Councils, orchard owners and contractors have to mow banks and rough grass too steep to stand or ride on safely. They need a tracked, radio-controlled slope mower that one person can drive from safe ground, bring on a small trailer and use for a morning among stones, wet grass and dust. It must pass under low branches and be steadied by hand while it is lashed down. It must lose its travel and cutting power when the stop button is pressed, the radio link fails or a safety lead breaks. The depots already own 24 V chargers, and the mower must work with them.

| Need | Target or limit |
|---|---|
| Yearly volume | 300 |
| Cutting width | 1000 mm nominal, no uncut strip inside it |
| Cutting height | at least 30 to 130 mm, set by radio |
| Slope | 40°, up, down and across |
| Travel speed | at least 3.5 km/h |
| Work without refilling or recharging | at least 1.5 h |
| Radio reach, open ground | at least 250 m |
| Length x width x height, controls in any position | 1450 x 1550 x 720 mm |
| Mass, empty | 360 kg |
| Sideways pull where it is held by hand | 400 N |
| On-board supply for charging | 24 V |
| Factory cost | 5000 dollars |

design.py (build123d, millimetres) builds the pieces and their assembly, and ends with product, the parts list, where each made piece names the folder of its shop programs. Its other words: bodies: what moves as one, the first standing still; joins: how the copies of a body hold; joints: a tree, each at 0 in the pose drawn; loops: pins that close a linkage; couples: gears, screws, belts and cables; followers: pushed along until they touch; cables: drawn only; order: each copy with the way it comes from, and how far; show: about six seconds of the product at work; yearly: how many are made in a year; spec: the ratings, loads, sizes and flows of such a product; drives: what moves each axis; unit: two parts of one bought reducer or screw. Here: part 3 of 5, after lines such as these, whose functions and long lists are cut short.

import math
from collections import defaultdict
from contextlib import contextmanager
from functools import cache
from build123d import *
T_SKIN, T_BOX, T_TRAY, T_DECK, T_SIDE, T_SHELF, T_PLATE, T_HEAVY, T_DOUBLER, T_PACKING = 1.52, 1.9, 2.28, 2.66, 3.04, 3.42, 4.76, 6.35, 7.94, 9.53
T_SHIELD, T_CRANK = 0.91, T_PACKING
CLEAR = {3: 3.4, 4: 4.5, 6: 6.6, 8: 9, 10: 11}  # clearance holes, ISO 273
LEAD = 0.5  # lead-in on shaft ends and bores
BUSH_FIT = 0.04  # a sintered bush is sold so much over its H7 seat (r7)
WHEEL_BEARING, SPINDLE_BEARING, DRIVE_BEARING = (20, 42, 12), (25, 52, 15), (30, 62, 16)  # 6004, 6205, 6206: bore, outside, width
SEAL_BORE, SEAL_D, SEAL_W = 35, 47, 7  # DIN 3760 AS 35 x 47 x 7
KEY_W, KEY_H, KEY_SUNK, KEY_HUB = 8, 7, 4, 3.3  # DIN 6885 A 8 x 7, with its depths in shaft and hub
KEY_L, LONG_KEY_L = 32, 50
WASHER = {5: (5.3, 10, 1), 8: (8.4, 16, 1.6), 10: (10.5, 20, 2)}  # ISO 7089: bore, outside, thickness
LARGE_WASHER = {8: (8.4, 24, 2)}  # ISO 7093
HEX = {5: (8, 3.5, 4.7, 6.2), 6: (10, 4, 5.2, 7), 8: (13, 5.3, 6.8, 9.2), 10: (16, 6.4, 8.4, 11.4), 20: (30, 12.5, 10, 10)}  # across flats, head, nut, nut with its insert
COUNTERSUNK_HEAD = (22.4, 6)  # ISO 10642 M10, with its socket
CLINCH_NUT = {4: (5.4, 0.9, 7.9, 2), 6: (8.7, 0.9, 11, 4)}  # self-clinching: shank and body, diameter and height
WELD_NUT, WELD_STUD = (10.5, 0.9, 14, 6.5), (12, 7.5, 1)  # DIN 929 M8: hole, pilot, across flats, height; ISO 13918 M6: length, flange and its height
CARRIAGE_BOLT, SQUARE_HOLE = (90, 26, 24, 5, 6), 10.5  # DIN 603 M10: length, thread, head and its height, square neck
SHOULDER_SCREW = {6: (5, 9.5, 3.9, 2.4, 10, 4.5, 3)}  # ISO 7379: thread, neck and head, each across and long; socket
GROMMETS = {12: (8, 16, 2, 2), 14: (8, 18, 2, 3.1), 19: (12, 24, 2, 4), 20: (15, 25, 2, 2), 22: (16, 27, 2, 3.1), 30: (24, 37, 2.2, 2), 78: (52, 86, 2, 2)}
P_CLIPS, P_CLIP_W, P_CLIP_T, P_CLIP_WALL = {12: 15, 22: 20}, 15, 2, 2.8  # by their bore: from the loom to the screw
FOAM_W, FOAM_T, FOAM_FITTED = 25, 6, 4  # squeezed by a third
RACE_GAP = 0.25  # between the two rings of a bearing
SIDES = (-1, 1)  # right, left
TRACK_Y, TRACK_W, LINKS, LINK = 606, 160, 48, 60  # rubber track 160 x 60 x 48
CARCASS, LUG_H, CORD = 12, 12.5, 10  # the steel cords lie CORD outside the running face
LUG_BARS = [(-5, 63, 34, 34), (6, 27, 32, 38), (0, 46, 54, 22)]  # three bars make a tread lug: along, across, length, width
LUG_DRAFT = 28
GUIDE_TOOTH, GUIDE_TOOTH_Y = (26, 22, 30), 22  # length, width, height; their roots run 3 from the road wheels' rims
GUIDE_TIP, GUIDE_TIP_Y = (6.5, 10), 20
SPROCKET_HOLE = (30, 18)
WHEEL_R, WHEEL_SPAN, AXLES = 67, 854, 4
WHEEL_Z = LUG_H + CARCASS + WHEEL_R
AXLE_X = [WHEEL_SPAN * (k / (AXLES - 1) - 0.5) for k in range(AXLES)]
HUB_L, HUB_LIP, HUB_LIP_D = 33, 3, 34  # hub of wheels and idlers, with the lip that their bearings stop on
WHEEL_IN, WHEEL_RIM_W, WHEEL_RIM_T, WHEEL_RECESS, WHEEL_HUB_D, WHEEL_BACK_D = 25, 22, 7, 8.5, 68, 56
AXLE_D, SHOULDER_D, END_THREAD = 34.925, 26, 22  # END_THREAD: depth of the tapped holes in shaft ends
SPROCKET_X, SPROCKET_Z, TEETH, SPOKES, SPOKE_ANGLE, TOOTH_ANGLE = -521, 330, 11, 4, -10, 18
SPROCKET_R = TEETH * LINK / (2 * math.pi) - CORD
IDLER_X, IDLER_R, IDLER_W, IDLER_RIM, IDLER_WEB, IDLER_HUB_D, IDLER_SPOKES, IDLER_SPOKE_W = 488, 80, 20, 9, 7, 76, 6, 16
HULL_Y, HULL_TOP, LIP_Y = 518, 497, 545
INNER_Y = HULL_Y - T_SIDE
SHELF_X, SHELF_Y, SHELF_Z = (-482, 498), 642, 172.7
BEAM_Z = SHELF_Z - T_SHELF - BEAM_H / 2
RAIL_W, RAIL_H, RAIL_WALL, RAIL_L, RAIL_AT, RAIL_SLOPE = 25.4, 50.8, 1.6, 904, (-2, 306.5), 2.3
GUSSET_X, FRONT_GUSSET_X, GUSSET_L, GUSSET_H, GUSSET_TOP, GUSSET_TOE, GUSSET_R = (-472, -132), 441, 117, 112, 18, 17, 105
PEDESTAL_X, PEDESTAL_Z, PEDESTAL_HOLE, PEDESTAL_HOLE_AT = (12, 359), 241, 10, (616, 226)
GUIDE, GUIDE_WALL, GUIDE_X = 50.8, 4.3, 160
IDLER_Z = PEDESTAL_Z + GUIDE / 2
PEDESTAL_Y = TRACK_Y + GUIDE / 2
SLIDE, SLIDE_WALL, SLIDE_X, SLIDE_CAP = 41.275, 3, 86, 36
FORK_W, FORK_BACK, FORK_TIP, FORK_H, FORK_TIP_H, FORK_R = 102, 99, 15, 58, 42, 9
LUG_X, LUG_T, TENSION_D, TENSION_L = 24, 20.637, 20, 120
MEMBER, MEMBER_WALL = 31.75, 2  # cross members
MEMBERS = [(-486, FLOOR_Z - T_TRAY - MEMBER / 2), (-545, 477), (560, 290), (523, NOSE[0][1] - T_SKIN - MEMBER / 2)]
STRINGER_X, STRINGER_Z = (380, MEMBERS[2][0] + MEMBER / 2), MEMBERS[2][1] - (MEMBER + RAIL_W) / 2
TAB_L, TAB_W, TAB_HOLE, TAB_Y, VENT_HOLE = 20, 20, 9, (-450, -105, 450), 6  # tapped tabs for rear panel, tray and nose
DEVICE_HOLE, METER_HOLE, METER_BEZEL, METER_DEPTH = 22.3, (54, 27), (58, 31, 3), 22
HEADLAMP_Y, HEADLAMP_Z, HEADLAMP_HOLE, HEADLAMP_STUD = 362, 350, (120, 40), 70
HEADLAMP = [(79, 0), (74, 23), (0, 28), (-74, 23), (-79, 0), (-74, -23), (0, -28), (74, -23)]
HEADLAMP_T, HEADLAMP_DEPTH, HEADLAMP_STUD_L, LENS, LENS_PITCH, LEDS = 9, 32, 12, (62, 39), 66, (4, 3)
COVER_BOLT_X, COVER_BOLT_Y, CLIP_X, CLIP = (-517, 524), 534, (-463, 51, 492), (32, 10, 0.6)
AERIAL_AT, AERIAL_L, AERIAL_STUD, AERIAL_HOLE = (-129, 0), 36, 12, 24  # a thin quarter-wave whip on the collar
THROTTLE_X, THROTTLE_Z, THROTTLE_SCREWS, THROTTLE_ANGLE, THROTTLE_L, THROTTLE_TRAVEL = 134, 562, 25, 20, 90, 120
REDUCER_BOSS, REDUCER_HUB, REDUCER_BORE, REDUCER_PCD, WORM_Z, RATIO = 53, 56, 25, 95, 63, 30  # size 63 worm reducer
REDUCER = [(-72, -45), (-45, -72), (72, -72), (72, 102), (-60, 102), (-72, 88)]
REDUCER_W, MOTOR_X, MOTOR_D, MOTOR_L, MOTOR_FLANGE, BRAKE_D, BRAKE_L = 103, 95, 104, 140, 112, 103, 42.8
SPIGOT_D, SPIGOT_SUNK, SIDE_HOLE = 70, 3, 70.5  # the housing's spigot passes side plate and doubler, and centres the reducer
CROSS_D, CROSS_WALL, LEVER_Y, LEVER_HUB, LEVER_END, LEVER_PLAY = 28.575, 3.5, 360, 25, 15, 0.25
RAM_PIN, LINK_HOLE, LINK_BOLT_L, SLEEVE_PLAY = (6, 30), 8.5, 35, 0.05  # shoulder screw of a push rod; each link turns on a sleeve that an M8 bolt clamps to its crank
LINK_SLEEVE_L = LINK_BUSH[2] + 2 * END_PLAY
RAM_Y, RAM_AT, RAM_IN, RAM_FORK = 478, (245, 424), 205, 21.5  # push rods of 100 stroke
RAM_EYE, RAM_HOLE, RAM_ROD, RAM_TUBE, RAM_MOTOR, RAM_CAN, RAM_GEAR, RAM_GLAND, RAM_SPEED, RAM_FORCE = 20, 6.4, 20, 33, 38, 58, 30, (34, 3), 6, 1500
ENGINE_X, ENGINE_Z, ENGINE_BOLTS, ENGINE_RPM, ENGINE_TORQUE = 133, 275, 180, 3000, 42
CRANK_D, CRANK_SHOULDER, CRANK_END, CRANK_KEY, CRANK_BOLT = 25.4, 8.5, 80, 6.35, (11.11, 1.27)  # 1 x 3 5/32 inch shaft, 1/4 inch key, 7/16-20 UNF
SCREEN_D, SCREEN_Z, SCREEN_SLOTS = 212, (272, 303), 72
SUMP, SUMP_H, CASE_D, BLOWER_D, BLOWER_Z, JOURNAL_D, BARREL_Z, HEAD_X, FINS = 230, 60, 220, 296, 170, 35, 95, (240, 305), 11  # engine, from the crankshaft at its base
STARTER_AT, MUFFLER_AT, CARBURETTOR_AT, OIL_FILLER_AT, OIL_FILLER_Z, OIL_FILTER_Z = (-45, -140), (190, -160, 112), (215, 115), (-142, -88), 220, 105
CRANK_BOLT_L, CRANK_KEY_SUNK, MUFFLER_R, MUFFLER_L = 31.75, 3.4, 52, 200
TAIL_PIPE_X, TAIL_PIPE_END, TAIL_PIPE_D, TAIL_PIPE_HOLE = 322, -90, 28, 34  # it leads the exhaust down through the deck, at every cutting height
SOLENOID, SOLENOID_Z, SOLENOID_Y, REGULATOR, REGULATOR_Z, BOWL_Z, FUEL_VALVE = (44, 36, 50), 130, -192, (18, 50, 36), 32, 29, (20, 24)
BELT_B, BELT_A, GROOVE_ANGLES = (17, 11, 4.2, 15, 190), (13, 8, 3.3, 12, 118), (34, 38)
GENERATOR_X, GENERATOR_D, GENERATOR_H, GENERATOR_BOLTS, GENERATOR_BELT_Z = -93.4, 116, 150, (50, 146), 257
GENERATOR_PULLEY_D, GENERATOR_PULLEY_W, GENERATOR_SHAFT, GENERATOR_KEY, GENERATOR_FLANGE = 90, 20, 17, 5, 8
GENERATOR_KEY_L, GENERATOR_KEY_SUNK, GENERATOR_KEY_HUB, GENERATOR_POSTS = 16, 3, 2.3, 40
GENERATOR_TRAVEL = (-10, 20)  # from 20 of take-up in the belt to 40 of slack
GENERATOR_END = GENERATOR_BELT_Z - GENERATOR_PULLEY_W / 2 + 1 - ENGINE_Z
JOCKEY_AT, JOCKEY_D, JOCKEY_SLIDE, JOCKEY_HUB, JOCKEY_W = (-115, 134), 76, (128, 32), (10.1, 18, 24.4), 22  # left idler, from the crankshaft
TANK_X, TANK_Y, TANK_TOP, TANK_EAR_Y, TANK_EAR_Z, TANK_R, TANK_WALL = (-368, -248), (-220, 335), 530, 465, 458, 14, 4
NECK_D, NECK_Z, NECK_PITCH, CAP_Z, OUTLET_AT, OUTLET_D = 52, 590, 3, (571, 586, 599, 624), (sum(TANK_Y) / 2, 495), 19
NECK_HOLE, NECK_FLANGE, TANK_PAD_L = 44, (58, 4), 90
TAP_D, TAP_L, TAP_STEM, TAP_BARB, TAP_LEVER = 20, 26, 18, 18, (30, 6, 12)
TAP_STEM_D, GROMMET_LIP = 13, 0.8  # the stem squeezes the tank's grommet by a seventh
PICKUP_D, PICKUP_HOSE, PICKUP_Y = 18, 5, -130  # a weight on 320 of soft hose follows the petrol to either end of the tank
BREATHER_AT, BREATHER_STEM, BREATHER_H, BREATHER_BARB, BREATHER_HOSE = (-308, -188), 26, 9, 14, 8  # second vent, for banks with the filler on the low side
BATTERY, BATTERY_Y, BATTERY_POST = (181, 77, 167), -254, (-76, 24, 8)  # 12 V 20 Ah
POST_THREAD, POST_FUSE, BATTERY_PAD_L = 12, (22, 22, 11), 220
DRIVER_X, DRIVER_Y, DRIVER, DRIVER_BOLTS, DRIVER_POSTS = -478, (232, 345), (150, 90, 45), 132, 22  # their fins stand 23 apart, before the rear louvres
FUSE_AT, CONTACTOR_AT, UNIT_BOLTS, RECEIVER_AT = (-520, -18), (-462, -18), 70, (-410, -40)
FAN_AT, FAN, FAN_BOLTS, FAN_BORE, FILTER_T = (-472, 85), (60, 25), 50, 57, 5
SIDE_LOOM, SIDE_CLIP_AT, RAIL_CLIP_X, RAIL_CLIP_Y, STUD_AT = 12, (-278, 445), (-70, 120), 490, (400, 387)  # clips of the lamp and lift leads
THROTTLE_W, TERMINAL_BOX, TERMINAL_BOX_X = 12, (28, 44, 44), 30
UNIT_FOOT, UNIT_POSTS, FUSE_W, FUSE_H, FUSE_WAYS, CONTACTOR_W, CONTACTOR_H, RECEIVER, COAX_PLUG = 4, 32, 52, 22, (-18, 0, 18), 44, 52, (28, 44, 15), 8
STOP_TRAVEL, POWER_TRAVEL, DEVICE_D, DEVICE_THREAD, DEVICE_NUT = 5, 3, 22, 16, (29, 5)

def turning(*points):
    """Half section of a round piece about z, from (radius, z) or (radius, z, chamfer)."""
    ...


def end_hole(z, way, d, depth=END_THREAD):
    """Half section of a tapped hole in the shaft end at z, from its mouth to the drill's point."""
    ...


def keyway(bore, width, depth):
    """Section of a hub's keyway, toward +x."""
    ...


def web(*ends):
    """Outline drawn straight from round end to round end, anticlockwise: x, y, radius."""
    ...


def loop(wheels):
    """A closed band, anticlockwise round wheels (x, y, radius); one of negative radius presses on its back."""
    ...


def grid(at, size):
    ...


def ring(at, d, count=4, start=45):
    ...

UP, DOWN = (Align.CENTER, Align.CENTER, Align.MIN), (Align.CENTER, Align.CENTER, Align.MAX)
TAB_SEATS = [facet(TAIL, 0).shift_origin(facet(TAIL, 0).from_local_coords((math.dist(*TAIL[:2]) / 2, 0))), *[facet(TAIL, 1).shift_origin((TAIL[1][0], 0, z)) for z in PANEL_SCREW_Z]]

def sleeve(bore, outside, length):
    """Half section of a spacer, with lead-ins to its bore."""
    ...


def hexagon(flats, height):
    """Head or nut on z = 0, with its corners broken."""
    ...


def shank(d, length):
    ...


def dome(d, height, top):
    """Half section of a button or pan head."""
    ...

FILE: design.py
@cache
def make_countersunk_screw(d, length):
    head, socket = COUNTERSUNK_HEAD
    with BuildPart() as screw:
        revolve(turning((0, 0), (0, -length), (d / 2, -length, 1), (d / 2, (d - head) / 2), (head / 2, 0)), Axis.Z)
        with BuildSketch():
            RegularPolygon(socket / 2, 6, major_radius=False)
        extrude(amount=-0.6 * socket, mode=Mode.SUBTRACT)
    return screw.part


@cache
def make_nut(d):
    flats, _, height, insert = HEX[d]
    with BuildPart() as nut:
        add(hexagon(flats, height))
        if insert > height:
            revolve(turning((0, height), (0.47 * flats, height), (0.4 * flats, insert), (0, insert)), Axis.Z)
        Hole(d / 2)
    return nut.part


@cache
def make_clinch_nut(d):
    neck, sunk, body, height = CLINCH_NUT[d]
    with BuildPart() as nut:
        revolve(turning((d / 2, -sunk), (neck / 2, -sunk), (neck / 2, 0), (body / 2, 0), (body / 2, height), (d / 2, height)), Axis.Z)
    return nut.part


@cache
def make_weld_nut():
    hole, pilot, flats, height = WELD_NUT
    with BuildPart() as nut:
        add(hexagon(flats, height))
        Cylinder(hole / 2 - 0.05, pilot, align=DOWN)
        Hole(8 / 2)
    return nut.part


@cache
def make_weld_stud():
    length, collar, height = WELD_STUD
    with BuildPart() as stud:
        revolve(turning((0, 0), (collar / 2, 0), (collar / 2, height), (6 / 2, height), (6 / 2, length, 0.6), (0, length)), Axis.Z)
    return stud.part


@cache
def make_carriage_bolt():
    length, _, head, height, neck = CARRIAGE_BOLT
    with BuildPart() as bolt:
        revolve(dome(head, height, head / 3), Axis.Z)
        Box(10, 10, neck, align=DOWN)
        revolve(shank(10, length), Axis.Z)
    return bolt.part


@cache
def make_ring(bore, outside, height):
    """A washer, a standoff or the like, on z = 0."""
    with BuildPart() as plain:
        Cylinder(outside / 2, height, align=UP)
        Hole(bore / 2)
    return plain.part


def race(bearing):
    return bearing[0] + 0.32 * (bearing[1] - bearing[0])


@cache
def make_inner_ring(bearing):
    with BuildPart() as inner:
        revolve(sleeve(bearing[0], race(bearing), bearing[2]), Axis.Z)
    return inner.part


@cache
def make_outer_ring(bearing):
    r, (_, outside, width) = race(bearing) / 2 + RACE_GAP, bearing
    with BuildPart() as outer:
        revolve(turning((r, 0), (outside / 2, 0, 0.3), (outside / 2, width, 0.3), (r, width)), Axis.Z)
    return outer.part


@cache
def make_circlip(clip, way):
    """As it sits in its groove; way is -1 in a bore, 1 on a shaft."""
    groove, _, t, width, lug, gap = clip
    r = groove / 2
    with BuildPart() as circlip:
        with BuildSketch():
            Circle(max(r, r + way * width))
            with Locations(*[(r + way * lug / 2, s * (gap + lug) / 2) for s in SIDES]):
                Circle(lug / 2)
                Circle(1, mode=Mode.SUBTRACT)
            Circle(min(r, r + way * lug) if way > 0 else r, mode=Mode.SUBTRACT if way > 0 else Mode.INTERSECT)
            if way < 0:
                with Locations((-1, 0)):
                    Circle(r - width - 1, mode=Mode.SUBTRACT)
            Rectangle(2 * r, gap, align=(Align.MIN, Align.CENTER), mode=Mode.SUBTRACT)
        extrude(amount=t)
    return circlip.part


@cache
def make_key(width, height, length):
    """Its floor lies on z = 0, its length along x."""
    with BuildPart() as key:
        with BuildSketch():
            SlotOverall(length, width)
        extrude(amount=height)
        chamfer(key.faces().sort_by(Axis.Z)[0].edges() + key.faces().sort_by(Axis.Z)[-1].edges(), 0.3)
    return key.part


@cache
def make_seal():
    r = SEAL_BORE / 2
    with BuildPart() as seal:
        revolve(turning((SEAL_D / 2, 0, LEAD), (SEAL_D / 2, SEAL_W, LEAD), (r, SEAL_W), (r + 1, 4.5), (r, 2), (r + 1.5, 0), (r + 2.5, 0), (r + 2.5, 5), (SEAL_D / 2 - 2, 5), (SEAL_D / 2 - 2, 0)), Axis.Z)
    return seal.part


@cache
def make_bush(size):
    """The flange's underside lies on z = 0."""
    bore, outside, length, collar, t = size
    with BuildPart() as bush:
        revolve(turning((bore / 2, t, 0.3), (bore / 2, t - length, 0.3), ((outside + BUSH_FIT) / 2, t - length, 0.3), ((outside + BUSH_FIT) / 2, 0), (collar / 2, 0), (collar / 2, t)), Axis.Z)
    return bush.part

@cache
def make_shoulder_screw(d, length):
    """The shoulder's end lies on z = 0."""
    m, tip, neck, neck_l, head, height, socket = SHOULDER_SCREW[d]
    with BuildPart() as screw:
        revolve(turning((0, -tip), (m / 2, -tip, LEAD), (m / 2, -neck_l), (neck / 2, -neck_l), (neck / 2, 0), (d / 2, 0, 0.2), (d / 2, length), (head / 2, length), (head / 2, length + height, LEAD), (0, length + height)), Axis.Z)
        with BuildSketch(Plane.XY.offset(length + height)):
            RegularPolygon(socket / 2, 6, major_radius=False)
        extrude(amount=-0.6 * height, mode=Mode.SUBTRACT)
    return screw.part


@cache
def make_grommet(hole):
    bore, rim, t, groove = GROMMETS[hole]
    with BuildPart() as grommet:
        with Locations(*[(0, 0, s * (groove + t) / 2) for s in SIDES]):
            Cylinder(rim / 2, t)
        fillet(grommet.edges().filter_by(GeomType.CIRCLE), 0.4 * t)
        Cylinder(hole / 2, groove)
        Hole(bore / 2)
    return grommet.part


@cache
def make_tank_grommet():
    """Its tapered lip snaps in behind the tank's wall, and the tap's stem spreads it."""
    bore, rim, t, wall = GROMMETS[OUTLET_D]
    r, half = OUTLET_D / 2, wall / 2
    with BuildPart() as grommet:
        revolve(turning((bore / 2, -half - 2 * t), (r - 1, -half - 2 * t), (r + GROMMET_LIP, -half), (r, -half), (r, half), (rim / 2, half), (rim / 2, half + t, LEAD), (bore / 2, half + t)), Axis.Z)
    return grommet.part


@cache
def make_p_clip(bore):
    """About its screw on z = 0; the loom runs along y."""
    r, arm = bore / 2 + P_CLIP_WALL, P_CLIPS[bore]
    with BuildPart() as clip:
        with BuildSketch(Plane.XZ):
            with Locations((-arm, 0)):
                Rectangle(arm + P_CLIP_W / 2, P_CLIP_T, align=Align.MIN)
            with Locations((-arm, r)):
                Circle(r)
                Circle(bore / 2, mode=Mode.SUBTRACT)
        extrude(amount=P_CLIP_W / 2, both=True)
        Hole(CLEAR[6] / 2)
    return clip.part


@cache
def make_foam(length):
    """As sold, before it is squeezed; the sticky face lies on z = 0."""
    with BuildPart() as pad:
        Box(length, FOAM_W, FOAM_T, align=UP)
    return pad.part


@cache
def make_edge_clip():
    """Its back lies on y = 0, and it grips cover and lip above z = 0."""
    length, depth, t = CLIP
    with BuildPart() as clip:
        with BuildSketch(Plane.YZ):
            with Locations((-depth, -t)):
                Rectangle(depth + t, T_SIDE + T_SKIN + 2 * t, align=Align.MIN)
            Rectangle(depth, T_SIDE + T_SKIN, align=(Align.MAX, Align.MIN), mode=Mode.SUBTRACT)
        extrude(amount=length / 2, both=True)
    return clip.part


@cache
def make_belt(wheels, section):
    """A V-belt round wheels (x, y, pitch radius), in the plane z = 0; its flanks are drawn as they close round the first wheel."""
    width, height, top, _, limit = section
    path, inner = loop(wheels), width / 2 - height * math.tan(math.radians(GROOVE_ANGLES[2 * wheels[0][2] > limit] / 2))
    with BuildPart() as belt:
        with BuildSketch(Plane(origin=path @ 0, x_dir=(0, 0, 1), z_dir=path % 0)):
            Polygon((-width / 2, top), (-inner, top - height), (inner, top - height), (width / 2, top), align=None)
        sweep(path=path)
    return belt.part


# ---------------------------------------------------------------- bought units: running gear
TRACK_WHEELS = [(SPROCKET_X, SPROCKET_Z, SPROCKET_R), (AXLE_X[0], WHEEL_Z, WHEEL_R), (AXLE_X[-1], WHEEL_Z, WHEEL_R), (IDLER_X, IDLER_Z, IDLER_R)]


def track_line(out):
    """The line that lies so far outside the track's running face; x and y are the mower's x and z."""
    return loop([(x, z, r + out) for x, z, r in TRACK_WHEELS])


@cache
def make_track():
    """Rubber on steel cords, with a sprocket hole, two tread lugs and two guide teeth in every link."""
    cords, sunk = track_line(CORD), CARCASS / 2
    tooth = math.radians(SPOKE_ANGLE + TOOTH_ANGLE + 360 * (TEETH // 2) / TEETH)  # one that is in mesh
    first = cords.param_at_point((SPROCKET_X + (SPROCKET_R + CORD) * math.cos(tooth), SPROCKET_Z + (SPROCKET_R + CORD) * math.sin(tooth)))

    def links(phase):
        spots = [(first + (k + phase) / LINKS) % 1 for k in range(LINKS)]
        return [Plane(origin=cords @ u, x_dir=cords % u, z_dir=(cords % u).cross(Vector(0, 0, 1))).location * Pos(0, 0, -CORD) for u in spots]

    with BuildPart() as lug:
        for along, across, length, width in LUG_BARS:
            with BuildSketch(Plane.XY.offset(CARCASS - sunk)):
                with Locations((along, across)):
                    Rectangle(length + sunk / 2, width + sunk / 2)
            extrude(amount=LUG_H + sunk, taper=LUG_DRAFT)
        split(bisect_by=Plane.XZ.offset(0.5 - TRACK_W / 2), keep=Keep.TOP)
    with BuildPart() as guide:
        with BuildSketch(Plane.XY.offset(2)):
            with Locations((0, GUIDE_TOOTH_Y)):
                Rectangle(*GUIDE_TOOTH[:2])
        with BuildSketch(Plane.XY.offset(-GUIDE_TOOTH[2])):
            with Locations((0, GUIDE_TIP_Y)):
                Rectangle(*GUIDE_TIP)
        loft()
    with BuildPart() as track:
        with BuildSketch():
            add(Face(track_line(CARCASS), [track_line(0)]))
        extrude(amount=TRACK_W / 2, both=True)
        with Locations(*links(0.5)):
            add([lug.part, lug.part.mirror(Plane.XZ), guide.part, guide.part.mirror(Plane.XZ)])
        with Locations(*[place * Pos(0, 0, CARCASS / 2) for place in links(0)]):
            Box(*SPROCKET_HOLE, 2 * CARCASS, mode=Mode.SUBTRACT)
        split(bisect_by=Plane.XZ, keep=Keep.BOTTOM)  # the lugs flatten on the ground
    return track.part


WORM_LINE = Plane(origin=(0, WORM_Z, 0), x_dir=(0, 1, 0), z_dir=(1, 0, 0))  # the gearmotor's parts: z is the output axis, x forward, y up


@cache
def make_reducer_case():
    with BuildPart() as case:
        with BuildSketch() as side:
            Polygon(*REDUCER, align=None)
            fillet(side.vertices(), 6)
        extrude(amount=REDUCER_W / 2, both=True)
        Cylinder(REDUCER_PCD / 2 + 8, 2 * REDUCER_BOSS)
        with BuildSketch(WORM_LINE.offset(REDUCER[2][0])):
            Circle(38)
        extrude(amount=MOTOR_X - REDUCER[2][0])
        with BuildSketch(WORM_LINE.offset(MOTOR_X)):
            RectangleRounded(MOTOR_FLANGE, MOTOR_FLANGE, 16)
        extrude(amount=-10)
        Cylinder(WORM_Z - 9, 70, mode=Mode.SUBTRACT)
        Hole(20.05)
        with BuildSketch(Plane.XY.offset(REDUCER_BOSS - SPIGOT_SUNK - 1), Plane.XY.offset(-REDUCER_BOSS)):
            Circle(SPIGOT_D / 2)
        extrude(amount=SPIGOT_SUNK + 1, mode=Mode.SUBTRACT)
        revolve(WORM_LINE * turning((0, -60), (10.05, -60), (10.05, -40), (22, -40), (22, 40), (10.05, 40), (10.05, MOTOR_X), (0, MOTOR_X)), Axis(WORM_LINE.origin, (1, 0, 0)), mode=Mode.SUBTRACT)
        with BuildSketch(Plane.XY.offset(REDUCER_BOSS - 16), Plane.XY.offset(-REDUCER_BOSS)):
            with Locations(*ring((0, 0), REDUCER_PCD)):
                Circle(8 / 2)
        extrude(amount=16, mode=Mode.SUBTRACT)
    return case.part


@cache
def make_worm_wheel():
    with BuildPart() as wheel:
        Cylinder(20, 2 * REDUCER_HUB)
        Cylinder(WORM_Z - 13.5, 26)
        Cylinder(24, 69.8)
        Hole(REDUCER_BORE / 2)
        extrude(keyway(REDUCER_BORE, KEY_W, KEY_HUB), amount=REDUCER_HUB, both=True, mode=Mode.SUBTRACT)
    return wheel.part


@cache
def make_worm():
    """This and the motor's parts lie along z, from the output axis."""
    with BuildPart() as worm:
        revolve(turning((0, -59.9), (10, -59.9), (10, -39.9), (13, -39.9), (13, 39.9), (10, 39.9), (10, MOTOR_X), (0, MOTOR_X)), Axis.Z)
    return worm.part


@cache
def make_motor_stator():
    end = MOTOR_X + MOTOR_L
    with BuildPart() as stator:
        revolve(turning((7.05, MOTOR_X + 1), (12, MOTOR_X + 1), (12, MOTOR_X), (MOTOR_D / 2, MOTOR_X), (MOTOR_D / 2, end, 3), (7.05, end), (7.05, end - 14), (28.5, end - 14), (28.5, MOTOR_X + 14), (7.05, MOTOR_X + 14)), Axis.Z)
        with BuildSketch(Plane.XY.offset(MOTOR_X + 14)):
            with PolarLocations(MOTOR_D / 2, 20, 9):
                Rectangle(10, 7)
        extrude(amount=MOTOR_L - 28, mode=Mode.SUBTRACT)
        with Locations((MOTOR_D / 2, 0, MOTOR_X + TERMINAL_BOX_X)):
            Box(*TERMINAL_BOX)
    return stator.part


@cache
def make_motor_rotor():
    end = MOTOR_X + MOTOR_L
    with BuildPart() as rotor:
        revolve(turning((0, MOTOR_X), (7, MOTOR_X), (7, MOTOR_X + 25), (28, MOTOR_X + 25), (28, end - 25), (7, end - 25), (7, end + 20), (0, end + 20)), Axis.Z)
    return rotor.part


@cache
def make_motor_brake():
    z = MOTOR_X + MOTOR_L
    with BuildPart() as brake:
        revolve(turning((9, z), (BRAKE_D / 2, z), (BRAKE_D / 2, z + BRAKE_L, 3), (0, z + BRAKE_L), (0, z + 22), (9, z + 22), (9, z + 13.2), (39, z + 13.2), (39, z + 5.8), (9, z + 5.8)), Axis.Z)
    return brake.part


@cache
def make_brake_disc():
    z = MOTOR_X + MOTOR_L + 6
    with BuildPart() as disc:
        revolve(turning((7, z), (38, z), (38, z + 7), (7, z + 7)), Axis.Z)
    return disc.part


@cache
def make_ram_housing():
    """The rear pin lies along y at the origin; the rod points to +z, the motor lies at -x."""
    low, top = RAM_EYE / 2 + 4, RAM_IN - RAM_ROD / 2 - RAM_HOLE / 2 - 4
    with BuildPart() as housing:
        with BuildSketch(Plane.XY.offset(low)):
            with Locations((-RAM_MOTOR / 2, 0)):
                SlotCenterToCenter(RAM_MOTOR, RAM_MOTOR + 6)
        extrude(amount=RAM_GEAR)
        fillet(housing.edges().group_by(Axis.Z)[0] + housing.edges().group_by(Axis.Z)[-1], 2.5)
        Box(RAM_EYE, RAM_EYE, low, align=UP)
        Cylinder(RAM_EYE / 2, RAM_EYE, rotation=(90, 0, 0))
        Cylinder(RAM_HOLE / 2, RAM_EYE, rotation=(90, 0, 0), mode=Mode.SUBTRACT)
        with Locations((-RAM_GLAND[0], 0, RAM_GLAND[1])):
            Cylinder(5, low, align=UP)
        r, bore = RAM_TUBE / 2, RAM_ROD / 2 + 0.15
        revolve(turning((bore, low + RAM_GEAR), (r, low + RAM_GEAR), (r, top - 14), (r + 1.5, top - 14), (r + 1.5, top), (bore, top)), Axis.Z)
    return housing.part


@cache
def make_ram_motor():
    with BuildPart() as motor:
        with Locations((-RAM_MOTOR, 0, RAM_EYE / 2 + 4 + RAM_GEAR)):
            Cylinder(RAM_MOTOR / 2 - 2, RAM_CAN, align=UP)
        fillet(motor.edges().group_by(Axis.Z)[-1], 3)
    return motor.part


@cache
def make_ram_rod():
    """Drawn fully in."""
    with BuildPart() as rod:
        revolve(turning((0, RAM_EYE / 2 + 4 + RAM_GEAR), (RAM_ROD / 2, RAM_EYE / 2 + 4 + RAM_GEAR), (RAM_ROD / 2, RAM_IN + RAM_ROD / 2, 2), (0, RAM_IN + RAM_ROD / 2)), Axis.Z)
        with Locations((0, 0, RAM_IN)):
            Cylinder(RAM_HOLE / 2, RAM_ROD, rotation=(90, 0, 0), mode=Mode.SUBTRACT)
    return rod.part


# ---------------------------------------------------------------- bought units: engine and generator, about their shafts and standing on z = 0
@cache
def make_engine_block():
    with BuildPart() as block:
        with BuildSketch():
            RectangleRounded(SUMP, SUMP, 30)
        extrude(amount=SUMP_H)
        Cylinder(CASE_D / 2, BLOWER_Z, align=UP)
        with Locations((0, 0, BARREL_Z)):
            Cylinder(55, HEAD_X[0], rotation=(0, 90, 0), align=UP)
        with BuildSketch(*[Plane.YZ.offset(HEAD_X[0] - 11 * (k + 1)) for k in range(FINS)]):
            with Locations((0, BARREL_Z)):
                RectangleRounded(156, 136, 24)
        extrude(amount=3)
        with BuildSketch(Plane.YZ.offset(HEAD_X[0])):
            with Locations((0, BARREL_Z)):
                RectangleRounded(150, 150, 20)
        extrude(amount=40)
        with BuildSketch(Plane.YZ.offset(HEAD_X[0] + 40)):  # rocker cover
            with Locations((0, BARREL_Z)):
                RectangleRounded(104, 96, 18)
        extrude(amount=HEAD_X[1] - HEAD_X[0] - 40, taper=8)
        with Locations((*OIL_FILLER_AT, 20)):
            Cylinder(11, OIL_FILLER_Z - 20, align=UP)
            with Locations((12, 0, 0)):
                Box(46, 22, 30, align=UP)
        with Locations((0, 0, 25)):
            Cylinder(CASE_D / 2 - 8, BLOWER_Z - 50, align=UP, mode=Mode.SUBTRACT)
        Hole(JOURNAL_D / 2 + 0.05)
        with Locations(*grid((0, 0), (ENGINE_BOLTS, ENGINE_BOLTS))):
            Cylinder(8 / 2, END_THREAD, align=UP, mode=Mode.SUBTRACT)
    return block.part


@cache
def make_crankshaft():
    """With its two webs, flywheel and cooling fan."""
    r, journal, wheel, d = CRANK_D / 2, JOURNAL_D / 2, BLOWER_Z + 5, CRANK_BOLT[0]
    with BuildPart() as shaft:
        revolve(turning((0, END_THREAD + 10 - CRANK_END), (d / 2, END_THREAD + 10 - CRANK_END), (d / 2, -CRANK_END), (r, -CRANK_END, 1), (r, -CRANK_SHOULDER), (journal, -CRANK_SHOULDER), (journal, 25.1), (60, 25.1), (60, 50), (journal, 50),
                        (journal, BLOWER_Z - 50), (60, BLOWER_Z - 50), (60, BLOWER_Z - 25.1), (journal, BLOWER_Z - 25.1), (journal, wheel), (105, wheel), (105, wheel + 40), (0, wheel + 40)), Axis.Z)
        with BuildSketch(Plane.XY.offset(wheel + 40)):
            with PolarLocations(64, 12):
                Rectangle(44, 3, rotation=25)
        extrude(amount=SCREEN_Z[1] - wheel - 52)
        with BuildSketch(Plane.YZ.offset(r - CRANK_KEY_SUNK)):
            with Locations((0, -(CRANK_SHOULDER + CRANK_END) / 2)):
                SlotOverall(LONG_KEY_L, CRANK_KEY, rotation=90)
        extrude(amount=CRANK_KEY, mode=Mode.SUBTRACT)
    return shaft.part


@cache
def make_blower_housing():
    top, front = SCREEN_Z[0], HEAD_X[1] - 5
    with BuildPart() as housing:
        extrude(Plane.XY.offset(BLOWER_Z) * web((0, 0, BLOWER_D / 2), (front - 70, -45, 70), (front - 70, 45, 70)), amount=top - BLOWER_Z)
        with BuildSketch(Plane.XZ):
            with BuildLine():
                Polyline((front + 1, top - 62), (front + 1, top + 1), (BLOWER_D / 2 + 10, top + 1))
                RadiusArc((BLOWER_D / 2 + 10, top + 1), (front + 1, top - 62), 230)
            make_face()
        extrude(amount=BLOWER_D, both=True, mode=Mode.SUBTRACT)
        revolve(turning((0, BLOWER_Z), (CASE_D / 2 - 10, BLOWER_Z), (CASE_D / 2 - 10, BLOWER_Z + 3), (BLOWER_D / 2 - 4, BLOWER_Z + 3), (BLOWER_D / 2 - 4, top - 4), (SCREEN_D / 2 - 15, top - 4), (SCREEN_D / 2 - 15, top), (0, top)), Axis.Z, mode=Mode.SUBTRACT)
    return housing.part


@cache
def make_fan_screen():
    r, (low, top) = SCREEN_D / 2, SCREEN_Z
    with BuildPart() as screen:
        revolve(turning((r - 6, low), (r, low), (r, top - 5, 2), (r - 30, top), (0, top), (0, top - 3), (r - 30, top - 3), (r - 6, top - 8)), Axis.Z)
        with BuildSketch(Plane.XY.offset(low + 5)):
            with PolarLocations(r - 10, SCREEN_SLOTS):
                Rectangle(24, 4)
            with PolarLocations(r - 50, SCREEN_SLOTS // 3):
                Rectangle(34, 5)
        extrude(amount=top - low, mode=Mode.SUBTRACT)
    return screen.part


@cache
def make_starter():
    with BuildPart() as starter:
        with Locations((*STARTER_AT, SUMP_H)):
            Cylinder(34, BLOWER_Z - SUMP_H, align=UP)
            with Locations((0, -34, 30)):  # terminal
                Cylinder(4, 24, rotation=(90, 0, 0))
    return starter.part


@cache
def make_starter_solenoid():
    """With the battery's stud on its rear face, its strap down to the starter, and the fuse and plug of the engine's loom."""
    with BuildPart() as solenoid:
        with Locations((STARTER_AT[0], SOLENOID_Y, SOLENOID_Z)):
            Box(*SOLENOID)
            fillet(solenoid.edges().filter_by(Axis.Z), 4)
            with Locations((-SOLENOID[0] / 2, 0, 0)):
                Cylinder(4, 24, rotation=(0, 90, 0))
            with Locations((0, 0, SOLENOID[2] / 2)):
                Box(20, 12, 10, align=UP)
            with Locations((0, 9, -SOLENOID[2] / 2)):
                Box(14, 3, 11, align=DOWN)
    return solenoid.part


@cache
def make_charge_regulator():
    with BuildPart() as regulator:
        with Locations((-SUMP / 2, 0, REGULATOR_Z)):
            Box(*REGULATOR, align=(Align.MAX, Align.CENTER, Align.CENTER))
            with Locations((-REGULATOR[0], 0, 0)):
                with GridLocations(0, 8, 1, 5):
                    Box(10, 4, REGULATOR[2], mode=Mode.SUBTRACT)
    return regulator.part


@cache
def make_fuel_valve():
    """Under the float bowl: it shuts the main jet unless it is fed."""
    with BuildPart() as valve:
        with Locations((*CARBURETTOR_AT, BOWL_Z)):
            Cylinder(FUEL_VALVE[0] / 2, FUEL_VALVE[1], align=DOWN)
        chamfer(valve.edges().group_by(Axis.Z)[0], 1.5)
    return valve.part


@cache
def make_muffler():
    x, y, z = MUFFLER_AT
    with BuildPart() as muffler:
        with Locations(MUFFLER_AT):
            Cylinder(MUFFLER_R, MUFFLER_L, rotation=(0, 90, 0))
        fillet(muffler.edges().filter_by(GeomType.CIRCLE), 10)
        with Locations((HEAD_X[0] + 20, -75, z)):
            Cylinder(15, 50, rotation=(90, 0, 0), align=UP)
        with BuildLine(Plane.XZ.offset(-y)) as pipe:
            FilletPolyline((x + MUFFLER_L / 2, z), (TAIL_PIPE_X, z), (TAIL_PIPE_X, TAIL_PIPE_END), radius=TAIL_PIPE_D)
        with BuildSketch(Plane.YZ.offset(x + MUFFLER_L / 2)):
            with Locations((y, z)):
                Circle(TAIL_PIPE_D / 2)
                Circle(TAIL_PIPE_D / 2 - 1.5, mode=Mode.SUBTRACT)
        sweep(path=pipe.line)
    return muffler.part


@cache
def make_muffler_guard():
    """A slotted half shell over the muffler's top and outer side, on a foot at each end; about the muffler's axis."""
    half, r = MUFFLER_L / 2 - 15, MUFFLER_R + 6
    with BuildPart() as guard:
        revolve(turning((MUFFLER_R, -half), (r, -half), (r, half), (MUFFLER_R, half), (MUFFLER_R, half - 1), (r - 1, half - 1), (r - 1, 1 - half), (MUFFLER_R, 1 - half)), Axis.Z, 130)
        with Locations(*[Rot(0, 0, angle) * Pos(r, 0, s * half / 2) for angle in range(20, 120, 15) for s in SIDES]):
            Box(6, 6, half - 20, mode=Mode.SUBTRACT)
    return guard.part


@cache
def make_carburettor():
    """With its elbow to the cylinder head, its float bowl and the fuel filter on its inlet."""
    x, y = CARBURETTOR_AT
    with BuildPart() as carburettor:
        with Locations((HEAD_X[0] + 20, 75, BARREL_Z)):
            Cylinder(17, y - 55, rotation=(-90, 0, 0), align=UP)
        with Locations((x - 35, y, BARREL_Z)):
            Cylinder(19, HEAD_X[0] + 55 - x, rotation=(0, 90, 0), align=UP)
        with Locations((x, y, BARREL_Z)):
            Box(36, 44, 56)
            Cylinder(25, BARREL_Z - BOWL_Z, align=DOWN)
        with Locations((x, y + 20, BARREL_Z - 45)):
            Cylinder(4, 62, rotation=(-90, 0, 0), align=UP)
            with Locations((0, 14, 0)):
                Cylinder(13, 34, rotation=(-90, 0, 0), align=UP)
    return carburettor.part


@cache
def make_air_cleaner():
    x, y = CARBURETTOR_AT
    with BuildPart() as cleaner:
        with Locations((x - 35, y + 25, BLOWER_Z)):
            Box(90, 90, 110, align=(Align.MAX, Align.CENTER, Align.MAX))
        fillet(cleaner.edges().filter_by(Axis.X), 12)
    return cleaner.part


@cache
def make_oil_filter():
    with BuildPart() as can:
        revolve(turning((0, 0), (34, 0), (34, 72, 6), (0, 72)), Axis.Z)
    return can.part


@cache
def make_oil_cap():
    with BuildPart() as cap:
        Cylinder(13, 22, align=UP)
        Box(8, 24, 40, align=UP)
    return cap.part


@cache
def make_generator_case():
    r, travel = GENERATOR_D / 2, GENERATOR_TRAVEL[1] - GENERATOR_TRAVEL[0]
    with BuildPart() as case:
        with BuildSketch():
            RectangleRounded(GENERATOR_BOLTS[0] + travel + 22, GENERATOR_BOLTS[1] + 24, 12)
            with Locations(*grid((0, 0), GENERATOR_BOLTS)):  # slots, to tighten the belt
                SlotCenterToCenter(travel, CLEAR[8], mode=Mode.SUBTRACT)
        extrude(amount=GENERATOR_FLANGE)
        revolve(turning((0, 0), (r, 0), (r, GENERATOR_H, 5), (0, GENERATOR_H)), Axis.Z)
        with BuildSketch(Plane.XY.offset(25)):
            with PolarLocations(r, 18):
                Rectangle(12, 9)
        extrude(amount=GENERATOR_H - 60, mode=Mode.SUBTRACT)
        with Locations(*[(0, s * GENERATOR_POSTS / 2, GENERATOR_H) for s in SIDES]):
            Cylinder(5, 12, align=UP)
        revolve(turning((0, 0), (12.05, 0), (12.05, 20), (36, 20), (36, 110), (12.05, 110), (12.05, 125), (0, 125)), Axis.Z, mode=Mode.SUBTRACT)
    return case.part


@cache
def make_generator_rotor():
    r, mid = GENERATOR_SHAFT / 2, GENERATOR_BELT_Z - ENGINE_Z
    end, shoulder = GENERATOR_END, mid + GENERATOR_PULLEY_W / 2
    with BuildPart() as rotor:
        revolve(turning(*end_hole(end, 1, 8)[::-1], (r, end, LEAD), (r, shoulder), (12, shoulder), (12, 20.1), (35.5, 20.1), (35.5, 109.9), (12, 109.9), (12, 124), (0, 124)), Axis.Z)
        with BuildSketch(Plane.YZ.offset(r - GENERATOR_KEY_SUNK)):
            with Locations((0, mid)):
                SlotOverall(GENERATOR_KEY_L, GENERATOR_KEY, rotation=90)
        extrude(amount=GENERATOR_KEY, mode=Mode.SUBTRACT)
    return rotor.part


@cache
def make_jockey_wheel():
    low = (JOCKEY_HUB[2] - JOCKEY_W) / 2
    with BuildPart() as wheel:
        revolve(turning((JOCKEY_HUB[1] / 2 + 0.05, low), (JOCKEY_D / 2, low, 1), (JOCKEY_D / 2, low + JOCKEY_W, 1), (JOCKEY_HUB[1] / 2 + 0.05, low + JOCKEY_W)), Axis.Z)
    return wheel.part


# ---------------------------------------------------------------- bought units: electrics and fittings
@cache
def make_battery():
    with BuildPart() as battery:
        with BuildSketch():
            RectangleRounded(*BATTERY[:2], 4)
        extrude(amount=BATTERY[2])
        chamfer(battery.edges().group_by(Axis.Z)[0] + battery.edges().group_by(Axis.Z)[-1], 2)
        with Locations(*[(BATTERY_POST[0], s * BATTERY_POST[1], BATTERY[2]) for s in SIDES]):
            Cylinder(6, BATTERY_POST[2], align=UP)
            with Locations((0, 0, BATTERY_POST[2])):
                Hole(6 / 2, POST_THREAD)
    return battery.part


@cache
def make_post_fuse():
    with BuildPart() as fuse:
        Box(*POST_FUSE, align=UP)
        fillet(fuse.edges().filter_by(Axis.Z), 3)
        Hole(CLEAR[6] / 2)
    return fuse.part


@cache
def make_motor_controller():
    """Five power posts and two signal plugs stand on its top."""
    length, width, height = DRIVER
    with BuildPart() as controller:
        with BuildSketch():
            RectangleRounded(length, width, 5)
            with GridLocations(DRIVER_BOLTS, 0, 2, 1):
                Circle(CLEAR[6] / 2, mode=Mode.SUBTRACT)
        extrude(amount=UNIT_FOOT)
        Box(DRIVER_BOLTS - 18, width, height, align=UP)
        with Locations(*[(0, s * width / 2, height / 2) for s in SIDES]):
            with GridLocations(10, 0, 11, 1):
                Box(5, 10, height - 4 * UNIT_FOOT, mode=Mode.SUBTRACT)
        with Locations((0, width / 4, height)):
            with GridLocations(DRIVER_POSTS, 0, 5, 1):
                Cylinder(5, BATTERY_POST[2], align=UP)
        with Locations((0, -width / 4, height)):
            with GridLocations(2 * DRIVER_POSTS, 0, 2, 1):
                Box(24, 10, BATTERY_POST[2], align=UP)
    return controller.part


@cache
def make_switchgear(width, height, ways=(0,)):
    """Fuse block or contactor: a foot with two holes, a case, a stud for the feed and one for each way out."""
    with BuildPart() as unit:
        with BuildSketch():
            RectangleRounded(24, UNIT_BOLTS + 14, 4)
            with GridLocations(0, UNIT_BOLTS, 1, 2):
                Circle(CLEAR[6] / 2, mode=Mode.SUBTRACT)
        extrude(amount=UNIT_FOOT)
        with BuildSketch():
            RectangleRounded(width, UNIT_BOLTS - 18, 5)
        extrude(amount=height)
        with Locations((0, -UNIT_POSTS / 2, height), *[(x, UNIT_POSTS / 2, height) for x in ways]):
            Cylinder(5, BATTERY_POST[2], align=UP)
    return unit.part


@cache
def make_receiver():
    with BuildPart() as receiver:
        Box(*RECEIVER, align=UP)
        fillet(receiver.edges().filter_by(Axis.Z), 3)
        Cylinder(3, RECEIVER[2] + COAX_PLUG, align=UP)
    return receiver.part


@cache
def make_aerial():
    """Its base lies on z = 0, and the coaxial lead plugs into the end of its stud."""
    with BuildPart() as aerial:
        revolve(turning((0, -AERIAL_STUD), (6 / 2, -AERIAL_STUD, LEAD), (6 / 2, 0), (6, 0), (6, 2), (1.25, 4), (1.25, AERIAL_L, LEAD), (0, AERIAL_L)), Axis.Z)
    return aerial.part


@cache
def make_fan_frame():
    with BuildPart() as frame:
        with BuildSketch():
            RectangleRounded(FAN[0], FAN[0], 4)
            Circle(FAN_BORE / 2, mode=Mode.SUBTRACT)
            with Locations(*grid((0, 0), (FAN_BOLTS, FAN_BOLTS))):
                Circle(CLEAR[4] / 2, mode=Mode.SUBTRACT)
        extrude(amount=FAN[1])
        with BuildSketch():
            Circle(15.5)
            with PolarLocations(FAN_BORE / 2 - 7, 3, 90):
                Rectangle(16, 4)
        extrude(amount=3)
        Cylinder(1.5, 15, align=UP)
    return frame.part


@cache
def make_fan_rotor():
    with BuildPart() as rotor:
        revolve(turning((1.55, 3.2), (15.5, 3.2), (15.5, FAN[1] - 0.5, 1), (0, FAN[1] - 0.5), (0, 15.2), (1.55, 15.2)), Axis.Z)
        with Locations((0, 0, FAN[1] / 2 + 1.5)):
            with PolarLocations(19.5, 7):
                Box(14, 1.2, 20, rotation=(35, 0, 0))
    return rotor.part


@cache
def make_fan_filter():
    # The foam mat behind its bars is left undrawn
    with BuildPart() as guard:
        with BuildSketch():
            RectangleRounded(FAN[0], FAN[0], 4)
            Circle(FAN_BORE / 2, mode=Mode.SUBTRACT)
            with Locations(*grid((0, 0), (FAN_BOLTS, FAN_BOLTS))):
                Circle(CLEAR[4] / 2, mode=Mode.SUBTRACT)
        extrude(amount=FILTER_T)
        with BuildSketch(Plane.XY.offset(FILTER_T)):
            with GridLocations(7, 0, 7, 1):
                Rectangle(1.5, FAN[0])
            Circle(FAN_BORE / 2 + 1, mode=Mode.INTERSECT)
        extrude(amount=-1.5)
    return guard.part


@cache
def make_headlamp():
    """The bezel lies on z = 0, and the body and two studs pass through the panel."""
    with BuildPart() as lamp:
        with BuildSketch() as bezel:
            Polygon(*HEADLAMP, align=None)
            fillet(bezel.vertices(), 5)
        extrude(amount=HEADLAMP_T, taper=8)
        with BuildSketch(Plane.XY.offset(HEADLAMP_T)):
            with GridLocations(LENS_PITCH, 0, 2, 1):
                RectangleRounded(*LENS, 4)
        extrude(amount=-HEADLAMP_T / 2, mode=Mode.SUBTRACT)
        with BuildSketch():
            RectangleRounded(HEADLAMP_HOLE[0] - 2, HEADLAMP_HOLE[1] - 2, 5)
        extrude(amount=-HEADLAMP_DEPTH)
        with GridLocations(2 * HEADLAMP_STUD, 0, 2, 1):
            Cylinder(6 / 2, HEADLAMP_STUD_L, align=DOWN)
    return lamp.part


@cache
def make_headlamp_lens():
    with BuildPart() as lens:
        with BuildSketch():
            RectangleRounded(*LENS, 4)
        extrude(amount=1.5)
        with Locations((0, 0, 1.5)):
            with GridLocations(LENS[0] / LEDS[0], LENS[1] / LEDS[1], *LEDS):
                Cone(5.8, 2, HEADLAMP_T / 2 - 1.5, align=UP)
    return lens.part


@cache
def make_device_nut():
    """For the panel devices, whose collars lie on z = 0."""
    with BuildPart() as nut:
        with BuildSketch(Plane.XY.offset(-T_SKIN)):
            RegularPolygon(DEVICE_NUT[0] / 2, 6)
            Circle(DEVICE_D / 2, mode=Mode.SUBTRACT)
        extrude(amount=-DEVICE_NUT[1])
    return nut.part


@cache
def make_device_body(collar, height, depth, recess):
    """Collar and threaded barrel; recess is the diameter and depth of the room for the button or lens."""
    with BuildPart() as body:
        revolve(turning((0, -depth), (DEVICE_D / 2 - 1, -depth), (DEVICE_D / 2 - 1, -DEVICE_THREAD), (DEVICE_D / 2, -DEVICE_THREAD), (DEVICE_D / 2, 0), (collar / 2, 0), (collar / 2, height, 0.8), (recess[0] / 2, height), (recess[0] / 2, height - recess[1]), (0, height - recess[1])), Axis.Z)
    return body.part


@cache
def make_power_button():
    with BuildPart() as button:
        revolve(turning((0, -2), (8.5, -2), (8.5, 2.5, 0.3), (0, 2.5)), Axis.Z)
    return button.part


@cache
def make_stop_head():
    with BuildPart() as head:
        revolve(turning((0, -4), (9, -4), (9, 4 + STOP_TRAVEL), (20, 4 + STOP_TRAVEL), (20, 14, 1), (16, 17), (14, 30, 2), (0, 30)), Axis.Z)
    return head.part


@cache
def make_stop_lock():
    with BuildPart() as barrel:
        revolve(turning((0, 30), (9, 30), (9, 37, 1.5), (0, 37)), Axis.Z)
        with Locations((0, 0, 37)):
            Box(2, 9, 6, mode=Mode.SUBTRACT)
    return barrel.part


@cache
def make_lamp_lens():
    with BuildPart() as lens:
        revolve(turning((0, 2), (10, 2), (10, 9), (7, 11), (6, 24, 3), (0, 24)), Axis.Z)
    return lens.part


@cache
def make_voltmeter():
    """It snaps into the panel by a barb at each end."""
    half = METER_HOLE[0] / 2
    with BuildPart() as meter:
        Box(*METER_BEZEL, align=UP)
        with Locations((0, 0, METER_BEZEL[2])):
            Box(METER_BEZEL[0] - 10, METER_BEZEL[1] - 10, 1, align=DOWN, mode=Mode.SUBTRACT)
        Box(METER_HOLE[0] - 8, METER_HOLE[1] - 0.4, METER_DEPTH, align=DOWN)
        with BuildSketch(Plane.XZ):
            for s in SIDES:
                Polygon(*[(s * x, z) for x, z in ((half - 4, -METER_DEPTH), (half - 0.2, -METER_DEPTH), (half - 0.2, -8), (half + 0.5, -T_SKIN), (half - 0.2, -T_SKIN), (half - 0.2, -0.5), (half - 1.2, -0.5), (half - 1.2, -20), (half - 4, -20))][::s], align=None)
        extrude(amount=5, both=True)
    return meter.part


@cache
def make_filler_neck():
    """At its height in the mower; its pilot stands in the tank's hole."""
    pilot, bore, foot, shoulder = NECK_HOLE / 2 - 0.1, NECK_HOLE / 2 - 3, TANK_TOP - TANK_WALL, TANK_TOP + NECK_FLANGE[1]
    with BuildPart() as neck:
        revolve(turning((bore, foot), (pilot, foot, LEAD), (pilot, TANK_TOP), (NECK_FLANGE[0] / 2, TANK_TOP), (NECK_FLANGE[0] / 2, shoulder, 1), (NECK_D / 2, shoulder), (NECK_D / 2, NECK_Z, 1), (bore, NECK_Z, 2)), Axis.Z)
    return neck.part


@cache
def make_filler_cap():
    """About the neck, at its height in the mower."""
    with BuildPart() as cap:
        revolve(turning((NECK_D / 2, CAP_Z[0]), (31, CAP_Z[0]), (31, CAP_Z[1] - 8), (35, CAP_Z[1] - 4), (35, CAP_Z[1]), (31, CAP_Z[1]), (31, NECK_Z + 3), (0, NECK_Z + 3), (0, NECK_Z), (NECK_D / 2, NECK_Z)), Axis.Z)
    return cap.part


@cache
def make_cap_cover():
    with BuildPart() as cover:
        revolve(turning((31, CAP_Z[1]), (37, CAP_Z[1], 1), (37, CAP_Z[2] - 3, 2), (24, CAP_Z[2]), (0, CAP_Z[2]), (0, NECK_Z + 3), (31, NECK_Z + 3)), Axis.Z)
    return cover.part


@cache
def make_cap_key():
    with BuildPart() as key:
        with BuildSketch(Plane.XZ):
            with Locations((0, CAP_Z[2])):
                Rectangle(9, 8, align=(Align.CENTER, Align.MIN))
            with Locations((0, CAP_Z[3])):
                RectangleRounded(26, CAP_Z[3] - CAP_Z[2] - 6, 6, align=(Align.CENTER, Align.MAX))
        extrude(amount=3.5, both=True)
    return key.part


@cache
def make_tank_outlet():
    """The tank's wall lies at z = 0. Its stem stands in the rubber bush and ends in a plain spigot for the pick-up; the barb for the engine points to +x."""
    bore, lip = TAP_STEM_D, GROMMETS[OUTLET_D][2]
    r, neck, tip = TAP_D / 2, -TAP_STEM / 2, TAP_D / 2 + TAP_BARB
    side = Plane(origin=(0, 0, (lip + TAP_L) / 2), x_dir=(0, 0, 1), z_dir=(1, 0, 0))
    with BuildPart() as outlet:
        revolve(turning((0, -TAP_STEM), (2.1, -TAP_STEM), (2.1, neck), (bore / 2, neck, 1), (bore / 2, lip), (r, lip), (r, TAP_L, 1), (0, TAP_L)), Axis.Z)
        revolve(side * turning((0, 0), (3.3, 0), *[p for z in (tip - 12, tip - 6) for p in ((3.3, z), (4, z))], (3, tip), (0, tip)), Axis(side.origin, side.z_dir))
        with Locations(side):
            Cylinder(2, tip, align=UP, mode=Mode.SUBTRACT)
        with Locations(side.origin):
            Cylinder(1.5, TAP_L + TAP_STEM, align=DOWN, mode=Mode.SUBTRACT)
        with Locations((0, 0, TAP_L)):
            Cylinder(4, 6, align=DOWN, mode=Mode.SUBTRACT)
    return outlet.part


@cache
def make_vent_valve():
    """The tank's top lies at z = 0, and the barb points to +x. The float in the stem is left undrawn."""
    lip, r, stem = GROMMETS[OUTLET_D][2], TAP_D / 2, TAP_STEM_D / 2
    top, tip, room = lip + BREATHER_H, r + BREATHER_BARB, stem - 1.7
    side = Plane(origin=(0, 0, lip + BREATHER_H / 2), x_dir=(0, 0, 1), z_dir=(1, 0, 0))
    with BuildPart() as valve:
        revolve(turning((0, -2), (room, -2), (room, -BREATHER_STEM), (stem, -BREATHER_STEM, LEAD), (stem, lip), (r, lip), (r, top, 1), (0, top)), Axis.Z)
        revolve(side * turning((0, 0), (2.6, 0), *[p for z in (tip - 9, tip - 4) for p in ((2.6, z), (3.1, z))], (2.3, tip), (0, tip)), Axis(side.origin, side.z_dir))
        with Locations(side):
            Cylinder(1.5, tip, align=UP, mode=Mode.SUBTRACT)
        with Locations(side.origin):
            Cylinder(1, BREATHER_STEM, align=DOWN, mode=Mode.SUBTRACT)
    return valve.part


@cache
def make_tap_lever():
    with BuildPart() as lever:
        with Locations((0, 0, TAP_L)):
            Box(*TAP_LEVER, align=UP)
            fillet(lever.edges().filter_by(Axis.Z), 2)
            Cylinder(4, 6, align=DOWN)
    return lever.part


@cache
def make_fuel_pickup():
    """A brass ball, on a flat at z = 0; the hose enters along y."""
    with BuildPart() as weight:
        with Locations((0, 0, PICKUP_D / 2 - 1)):
            Sphere(PICKUP_D / 2, rotation=(90, 0, 0))
            Cylinder(PICKUP_HOSE / 2, PICKUP_D, rotation=(90, 0, 0), mode=Mode.SUBTRACT)
        split(bisect_by=Plane.XY)
    return weight.part

@cache
def make_throttle_body():
    """About the lever's pivot; its back lies on z = 0, and y points down."""
    with BuildPart() as body:
        with BuildSketch():
            RectangleRounded(2 * THROTTLE_SCREWS + 16, 22, 4)
            with Locations((0, -2)):
                Circle(13)
            with GridLocations(2 * THROTTLE_SCREWS, 0, 2, 1):
                Circle(6 / 2, mode=Mode.SUBTRACT)
        extrude(amount=THROTTLE_W)
        revolve(turning((0, 0), (4, 0), (4, THROTTLE_W + 4), (8, THROTTLE_W + 4), (8, THROTTLE_W + 6, 0.5), (0, THROTTLE_W + 6)), Axis.Z)  # friction rivet
    return body.part


@cache
def make_throttle_lever():
    with BuildPart() as lever:
        with BuildSketch(Plane.XY.offset(THROTTLE_W)):
            add(web((0, 0, 7), (THROTTLE_L - 6, 0, 4)))
            Circle(11)
            Circle(4, mode=Mode.SUBTRACT)
        extrude(amount=4)
        with Locations((THROTTLE_L - 6, 0, THROTTLE_W + 2)):
            Cylinder(6, 12)
    return lever.part


# ---------------------------------------------------------------- where the pieces go, in the order of assembly
X, Y, Z = Vector(1, 0, 0), Vector(0, 1, 0), Vector(0, 0, 1)
AT, BODIES, JOINS, BENCHES = defaultdict(list), defaultdict(list, hull=[]), [], [[]]


def facing(at, way, across=None):
    return Plane(origin=at, z_dir=way, x_dir=across).location


def upright(x, y, z, angle=0):
    """For a piece whose x and y are the mower's x and z."""
    return Pos(x, y, z) * Rot(90, 0, 0) * Rot(0, 0, angle)


def way_in(way, travel):
    return {"in_place": way} if isinstance(way, str) else {"path": [list(move) for move in way]} if isinstance(way, list) else {"from": list(way), "travel": travel}


def put(name, *places, on="hull", way=None, travel=30, **joins):
    """Fits copies in one step, along their own z unless a way is given, and gives the last one's name."""
    copies = [f"{name}-{len(AT[name]) + k + 1}" for k in range(len(places))]
    AT[name] += places
    BODIES[on] += copies
    JOINS.extend([copy, other, kind] for kind, others in joins.items() for other in ([others] if isinstance(others, str) else others) for copy in copies)
    BENCHES[-1].append({"put": copies, **way_in(way or Plane(places[0]).z_dir, travel)})
    return copies[-1]


def screw(name, spots, way, on="hull", then=()):
    """Bolts, screws, nuts or washers that face one way; then: the rest of their way out, where they sit deep inside."""
    travel = int(name.split("x")[-1]) + 2 if "x" in name else 18
    return put(name, *[facing(at, way) for at in spots], on=on, way=[way * travel, *then] if then else way, travel=travel)


@contextmanager
def bench(name, way, travel=0):
    """What is fitted inside is built aside as a group; without a name, it is one bought unit."""
    BENCHES.append([])
    yield
    steps = BENCHES.pop()
    if name:
        BENCHES[0].append({"group": name, "steps": steps})
    BENCHES[-1].append({"put": ["@" + name] if name else [copy for step in steps for copy in step["put"]], **way_in(way, travel)})


def bearing(size, place, inner, outer, way=None, travel=40, shaft=None, housing=None):
    with bench(None, way or Plane(place).z_dir, travel):
        put(f"Bearing {size} inner", place, on=inner, press=shaft or [])
        put(f"Bearing {size} outer", place, on=outer, press=housing or [])


def wheel_bearings(wheel, back, inner, outer):
    for k in (0, 1):
        bearing(6004, back * Pos(0, 0, HUB_LIP + k * WHEEL_BEARING[2]), inner, outer, housing=wheel)
    put("Wheel circlip", back * Pos(0, 0, HUB_LIP + 2 * WHEEL_BEARING[2]), on=outer, snap=wheel)


def clinch(d, spots, way, sheet, on="hull"):
    put(f"Clinch nut M{d}", *[facing(at, way) for at in spots], on=on, travel=5, press=sheet)


def side_bolts(s, spots, grip, *then, length=16):
    """Through the side plate and what lies inside it, with lock nuts outside."""
    screw(f"Button screw M6x{length}", [(x, s * (INNER_Y - grip), z) for x, z in spots], -s * Y, then=then)
    screw("Lock nut M6", [(x, s * HULL_Y, z) for x, z in spots], s * Y)


def weld_hull():
    plates = [put("Right side plate", Pos(0, -HULL_Y), way=-Y), "Left side plate-1"]
    members = [put("Cross member", Pos(x, 0, z), way=Y, weld=plates) for x, z in MEMBERS]
    put("Left side plate", Pos(0, HULL_Y), way=Y)
    for k, way in ((0, X), (3, -X)):
        edge = Vector(MEMBERS[k][0], 0, MEMBERS[k][1] + (MEMBER - T_HEAVY) / 2) + way * MEMBER / 2
        put("Tapped tab", *[facing(edge + Y * y, Z, way) for y in TAB_Y], way=way, weld=members[k])
    for s, plate in zip(SIDES, plates):
        out, y = s * Y, s * TRACK_Y
        put("Doubler", upright(0, s * (INNER_Y - T_DOUBLER / 2), 0), way=-out, weld=[plate, *members[:2]])
        put("Stringer", Pos(STRINGER_X[0], s * (INNER_Y - RAIL_H / 2), STRINGER_Z), way=-Z, weld=[plate, members[2]])
        put("Weld stud", facing((STUD_AT[0], s * INNER_Y, STUD_AT[1]), -out), weld=plate)
        put("Tapped tab", *[facing(seat.from_local_coords((0, 0, -T_SKIN - T_HEAVY / 2)) + out * INNER_Y, seat.z_dir, -out) for seat in TAB_SEATS], way=-out, weld=plate)
        shelf = put("Shelf", facing((sum(SHELF_X) / 2, s * (HULL_Y + SHELF_Y) / 2, SHELF_Z - T_SHELF / 2), s * Z, X), way=out, weld=plate)
        beam = put("Track beam", Pos(0, y, BEAM_Z), way=-Z, weld=shelf)
        put("Road axle", *[upright(x, y, WHEEL_Z) for x in AXLE_X], way=-Z, weld=beam)
        put("Gusset", *[facing((x, s * HULL_Y, SHELF_Z), s * X, out) for x in GUSSET_X], way=Z, weld=[plate, shelf])
        put("Front gusset", facing((FRONT_GUSSET_X, s * HULL_Y, SHELF_Z), s * X, out), way=Z, weld=[plate, shelf])
        pedestal = put("Pedestal", facing((sum(PEDESTAL_X) / 2, s * HULL_Y, PEDESTAL_Z), Z, s * X), weld=[plate, shelf])
        put("Side rail", Pos(RAIL_AT[0], s * (HULL_Y + RAIL_W / 2), RAIL_AT[1]) * Rot(0, RAIL_SLOPE, 0), way=out, weld=plate)
        put("Guide", Pos(GUIDE_X, y, IDLER_Z), weld=pedestal)
        lug = put("Tension lug", facing((LUG_X + LUG_T / 2, y, IDLER_Z), X, Y), way=Z, weld=pedestal)
        put("Lug cheek", upright(LUG_X, s * (PEDESTAL_Y + T_PLATE / 2), PEDESTAL_Z), way=out, weld=[lug, pedestal])


def fit_wheels(s, side, w):
    """The row of road wheels that faces toward w; the outer row goes on after the track, so that the guide teeth needn't pass under it."""
    y = s * TRACK_Y
    for k, x in enumerate(AXLE_X, 1 + AXLES * (w == s)):
        back, body = facing((x, y + w * WHEEL_IN, WHEEL_Z), w * Y, X), f"{side} wheel {k}"
        with bench(body, w * Y, 60 if w == s else 40):
            wheel_bearings(put("Road wheel", back, on=body), back, "hull", body)
    face = y + w * (WHEEL_IN + HUB_LIP + 2 * WHEEL_BEARING[2])
    screw("Large washer M8", [(x, face, WHEEL_Z) for x in AXLE_X], w * Y)
    screw("Bolt M8x20", [(x, face + w * LARGE_WASHER[8][2], WHEEL_Z) for x in AXLE_X], w * Y, then=[] if w == s else [w * Y * 10, -Z * 100])


def fit_tensioner(s, side):
    y, slide = s * TRACK_Y, f"{side} slide"
    put("Tension screw", facing((SLIDE_X - TENSION_L, y, IDLER_Z), -X), on=f"{side} tension screw", travel=90)
    put("Thin nut M20", facing((LUG_X + LUG_T, y, IDLER_Z), X), travel=55)
    with bench(slide, X, 320):
        tube = put("Slide", Pos(SLIDE_X + T_PLATE, y, IDLER_Z), on=slide)
        put("Slide cap", facing((SLIDE_X, y, IDLER_Z), X, Y), on=slide, way=-X, weld=tube)
        arm = put("Fork arm", Pos(IDLER_X, y, IDLER_Z), on=slide, way=X, weld=tube)
        put("Fork arm", Pos(IDLER_X, y, IDLER_Z) * Rot(180, 0, 0), on=slide, way=X, weld=[tube, arm])
    centre = facing((IDLER_X, y, IDLER_Z), s * Y, X)
    with bench(f"{side} idler", X, 110):
        wheel_bearings(put("Idler", centre, on=f"{side} idler"), centre * Pos(0, 0, -HUB_L / 2), slide, f"{side} idler")
        put("Idler axle", centre, on=slide, way=-s * Y, travel=70)
        put("Idler sleeve", centre * Pos(0, 0, HUB_LIP + 2 * WHEEL_BEARING[2] - HUB_L / 2), on=slide, travel=40)
    for w in SIDES:
        put("Washer M10", facing((IDLER_X, y + w * FORK_W / 2, IDLER_Z), w * Y), on=slide, travel=8)
        screw("Bolt M10x25", [(IDLER_X, y + w * (FORK_W / 2 + WASHER[10][2]), IDLER_Z)], w * Y, slide)


def ram_pin(s, at, on):
    """A shoulder screw from inboard, with washer and lock nut."""
    (d, length), (m, tip, *_) = RAM_PIN, SHOULDER_SCREW[RAM_PIN[0]]
    end = s * (RAM_Y + length / 2)
    put(f"Shoulder screw {d}x{length}", facing((at[0], end, at[1]), -s * Y), on=on, travel=length + tip + 2)
    put(f"Washer M{m}", facing((at[0], end, at[1]), s * Y), on=on, travel=tip + 1)
    put(f"Lock nut M{m}", facing((at[0], end + s * WASHER[m][2], at[1]), s * Y), on=on, travel=tip)


def link_pin(s, at, on, *then):
    """A bolt clamps the sleeve to the bell crank; the washer is wider than the link's bush."""
    face, out = Vector(at[0], s * (LEVER_Y + T_CRANK / 2), at[1]), s * Y
    put("Link sleeve", facing(face, out), on=on, way=[out * (LINK_SLEEVE_L + 3), *then] if then else out, travel=LINK_SLEEVE_L + 3)
    screw(f"Bolt M8x{LINK_BOLT_L}", [face - out * T_CRANK], -out, on)
    screw("Large washer M8", [face + out * LINK_SLEEVE_L], out, on, then)
    screw("Lock nut M8", [face + out * (LINK_SLEEVE_L + LARGE_WASHER[8][2])], out, on, then)
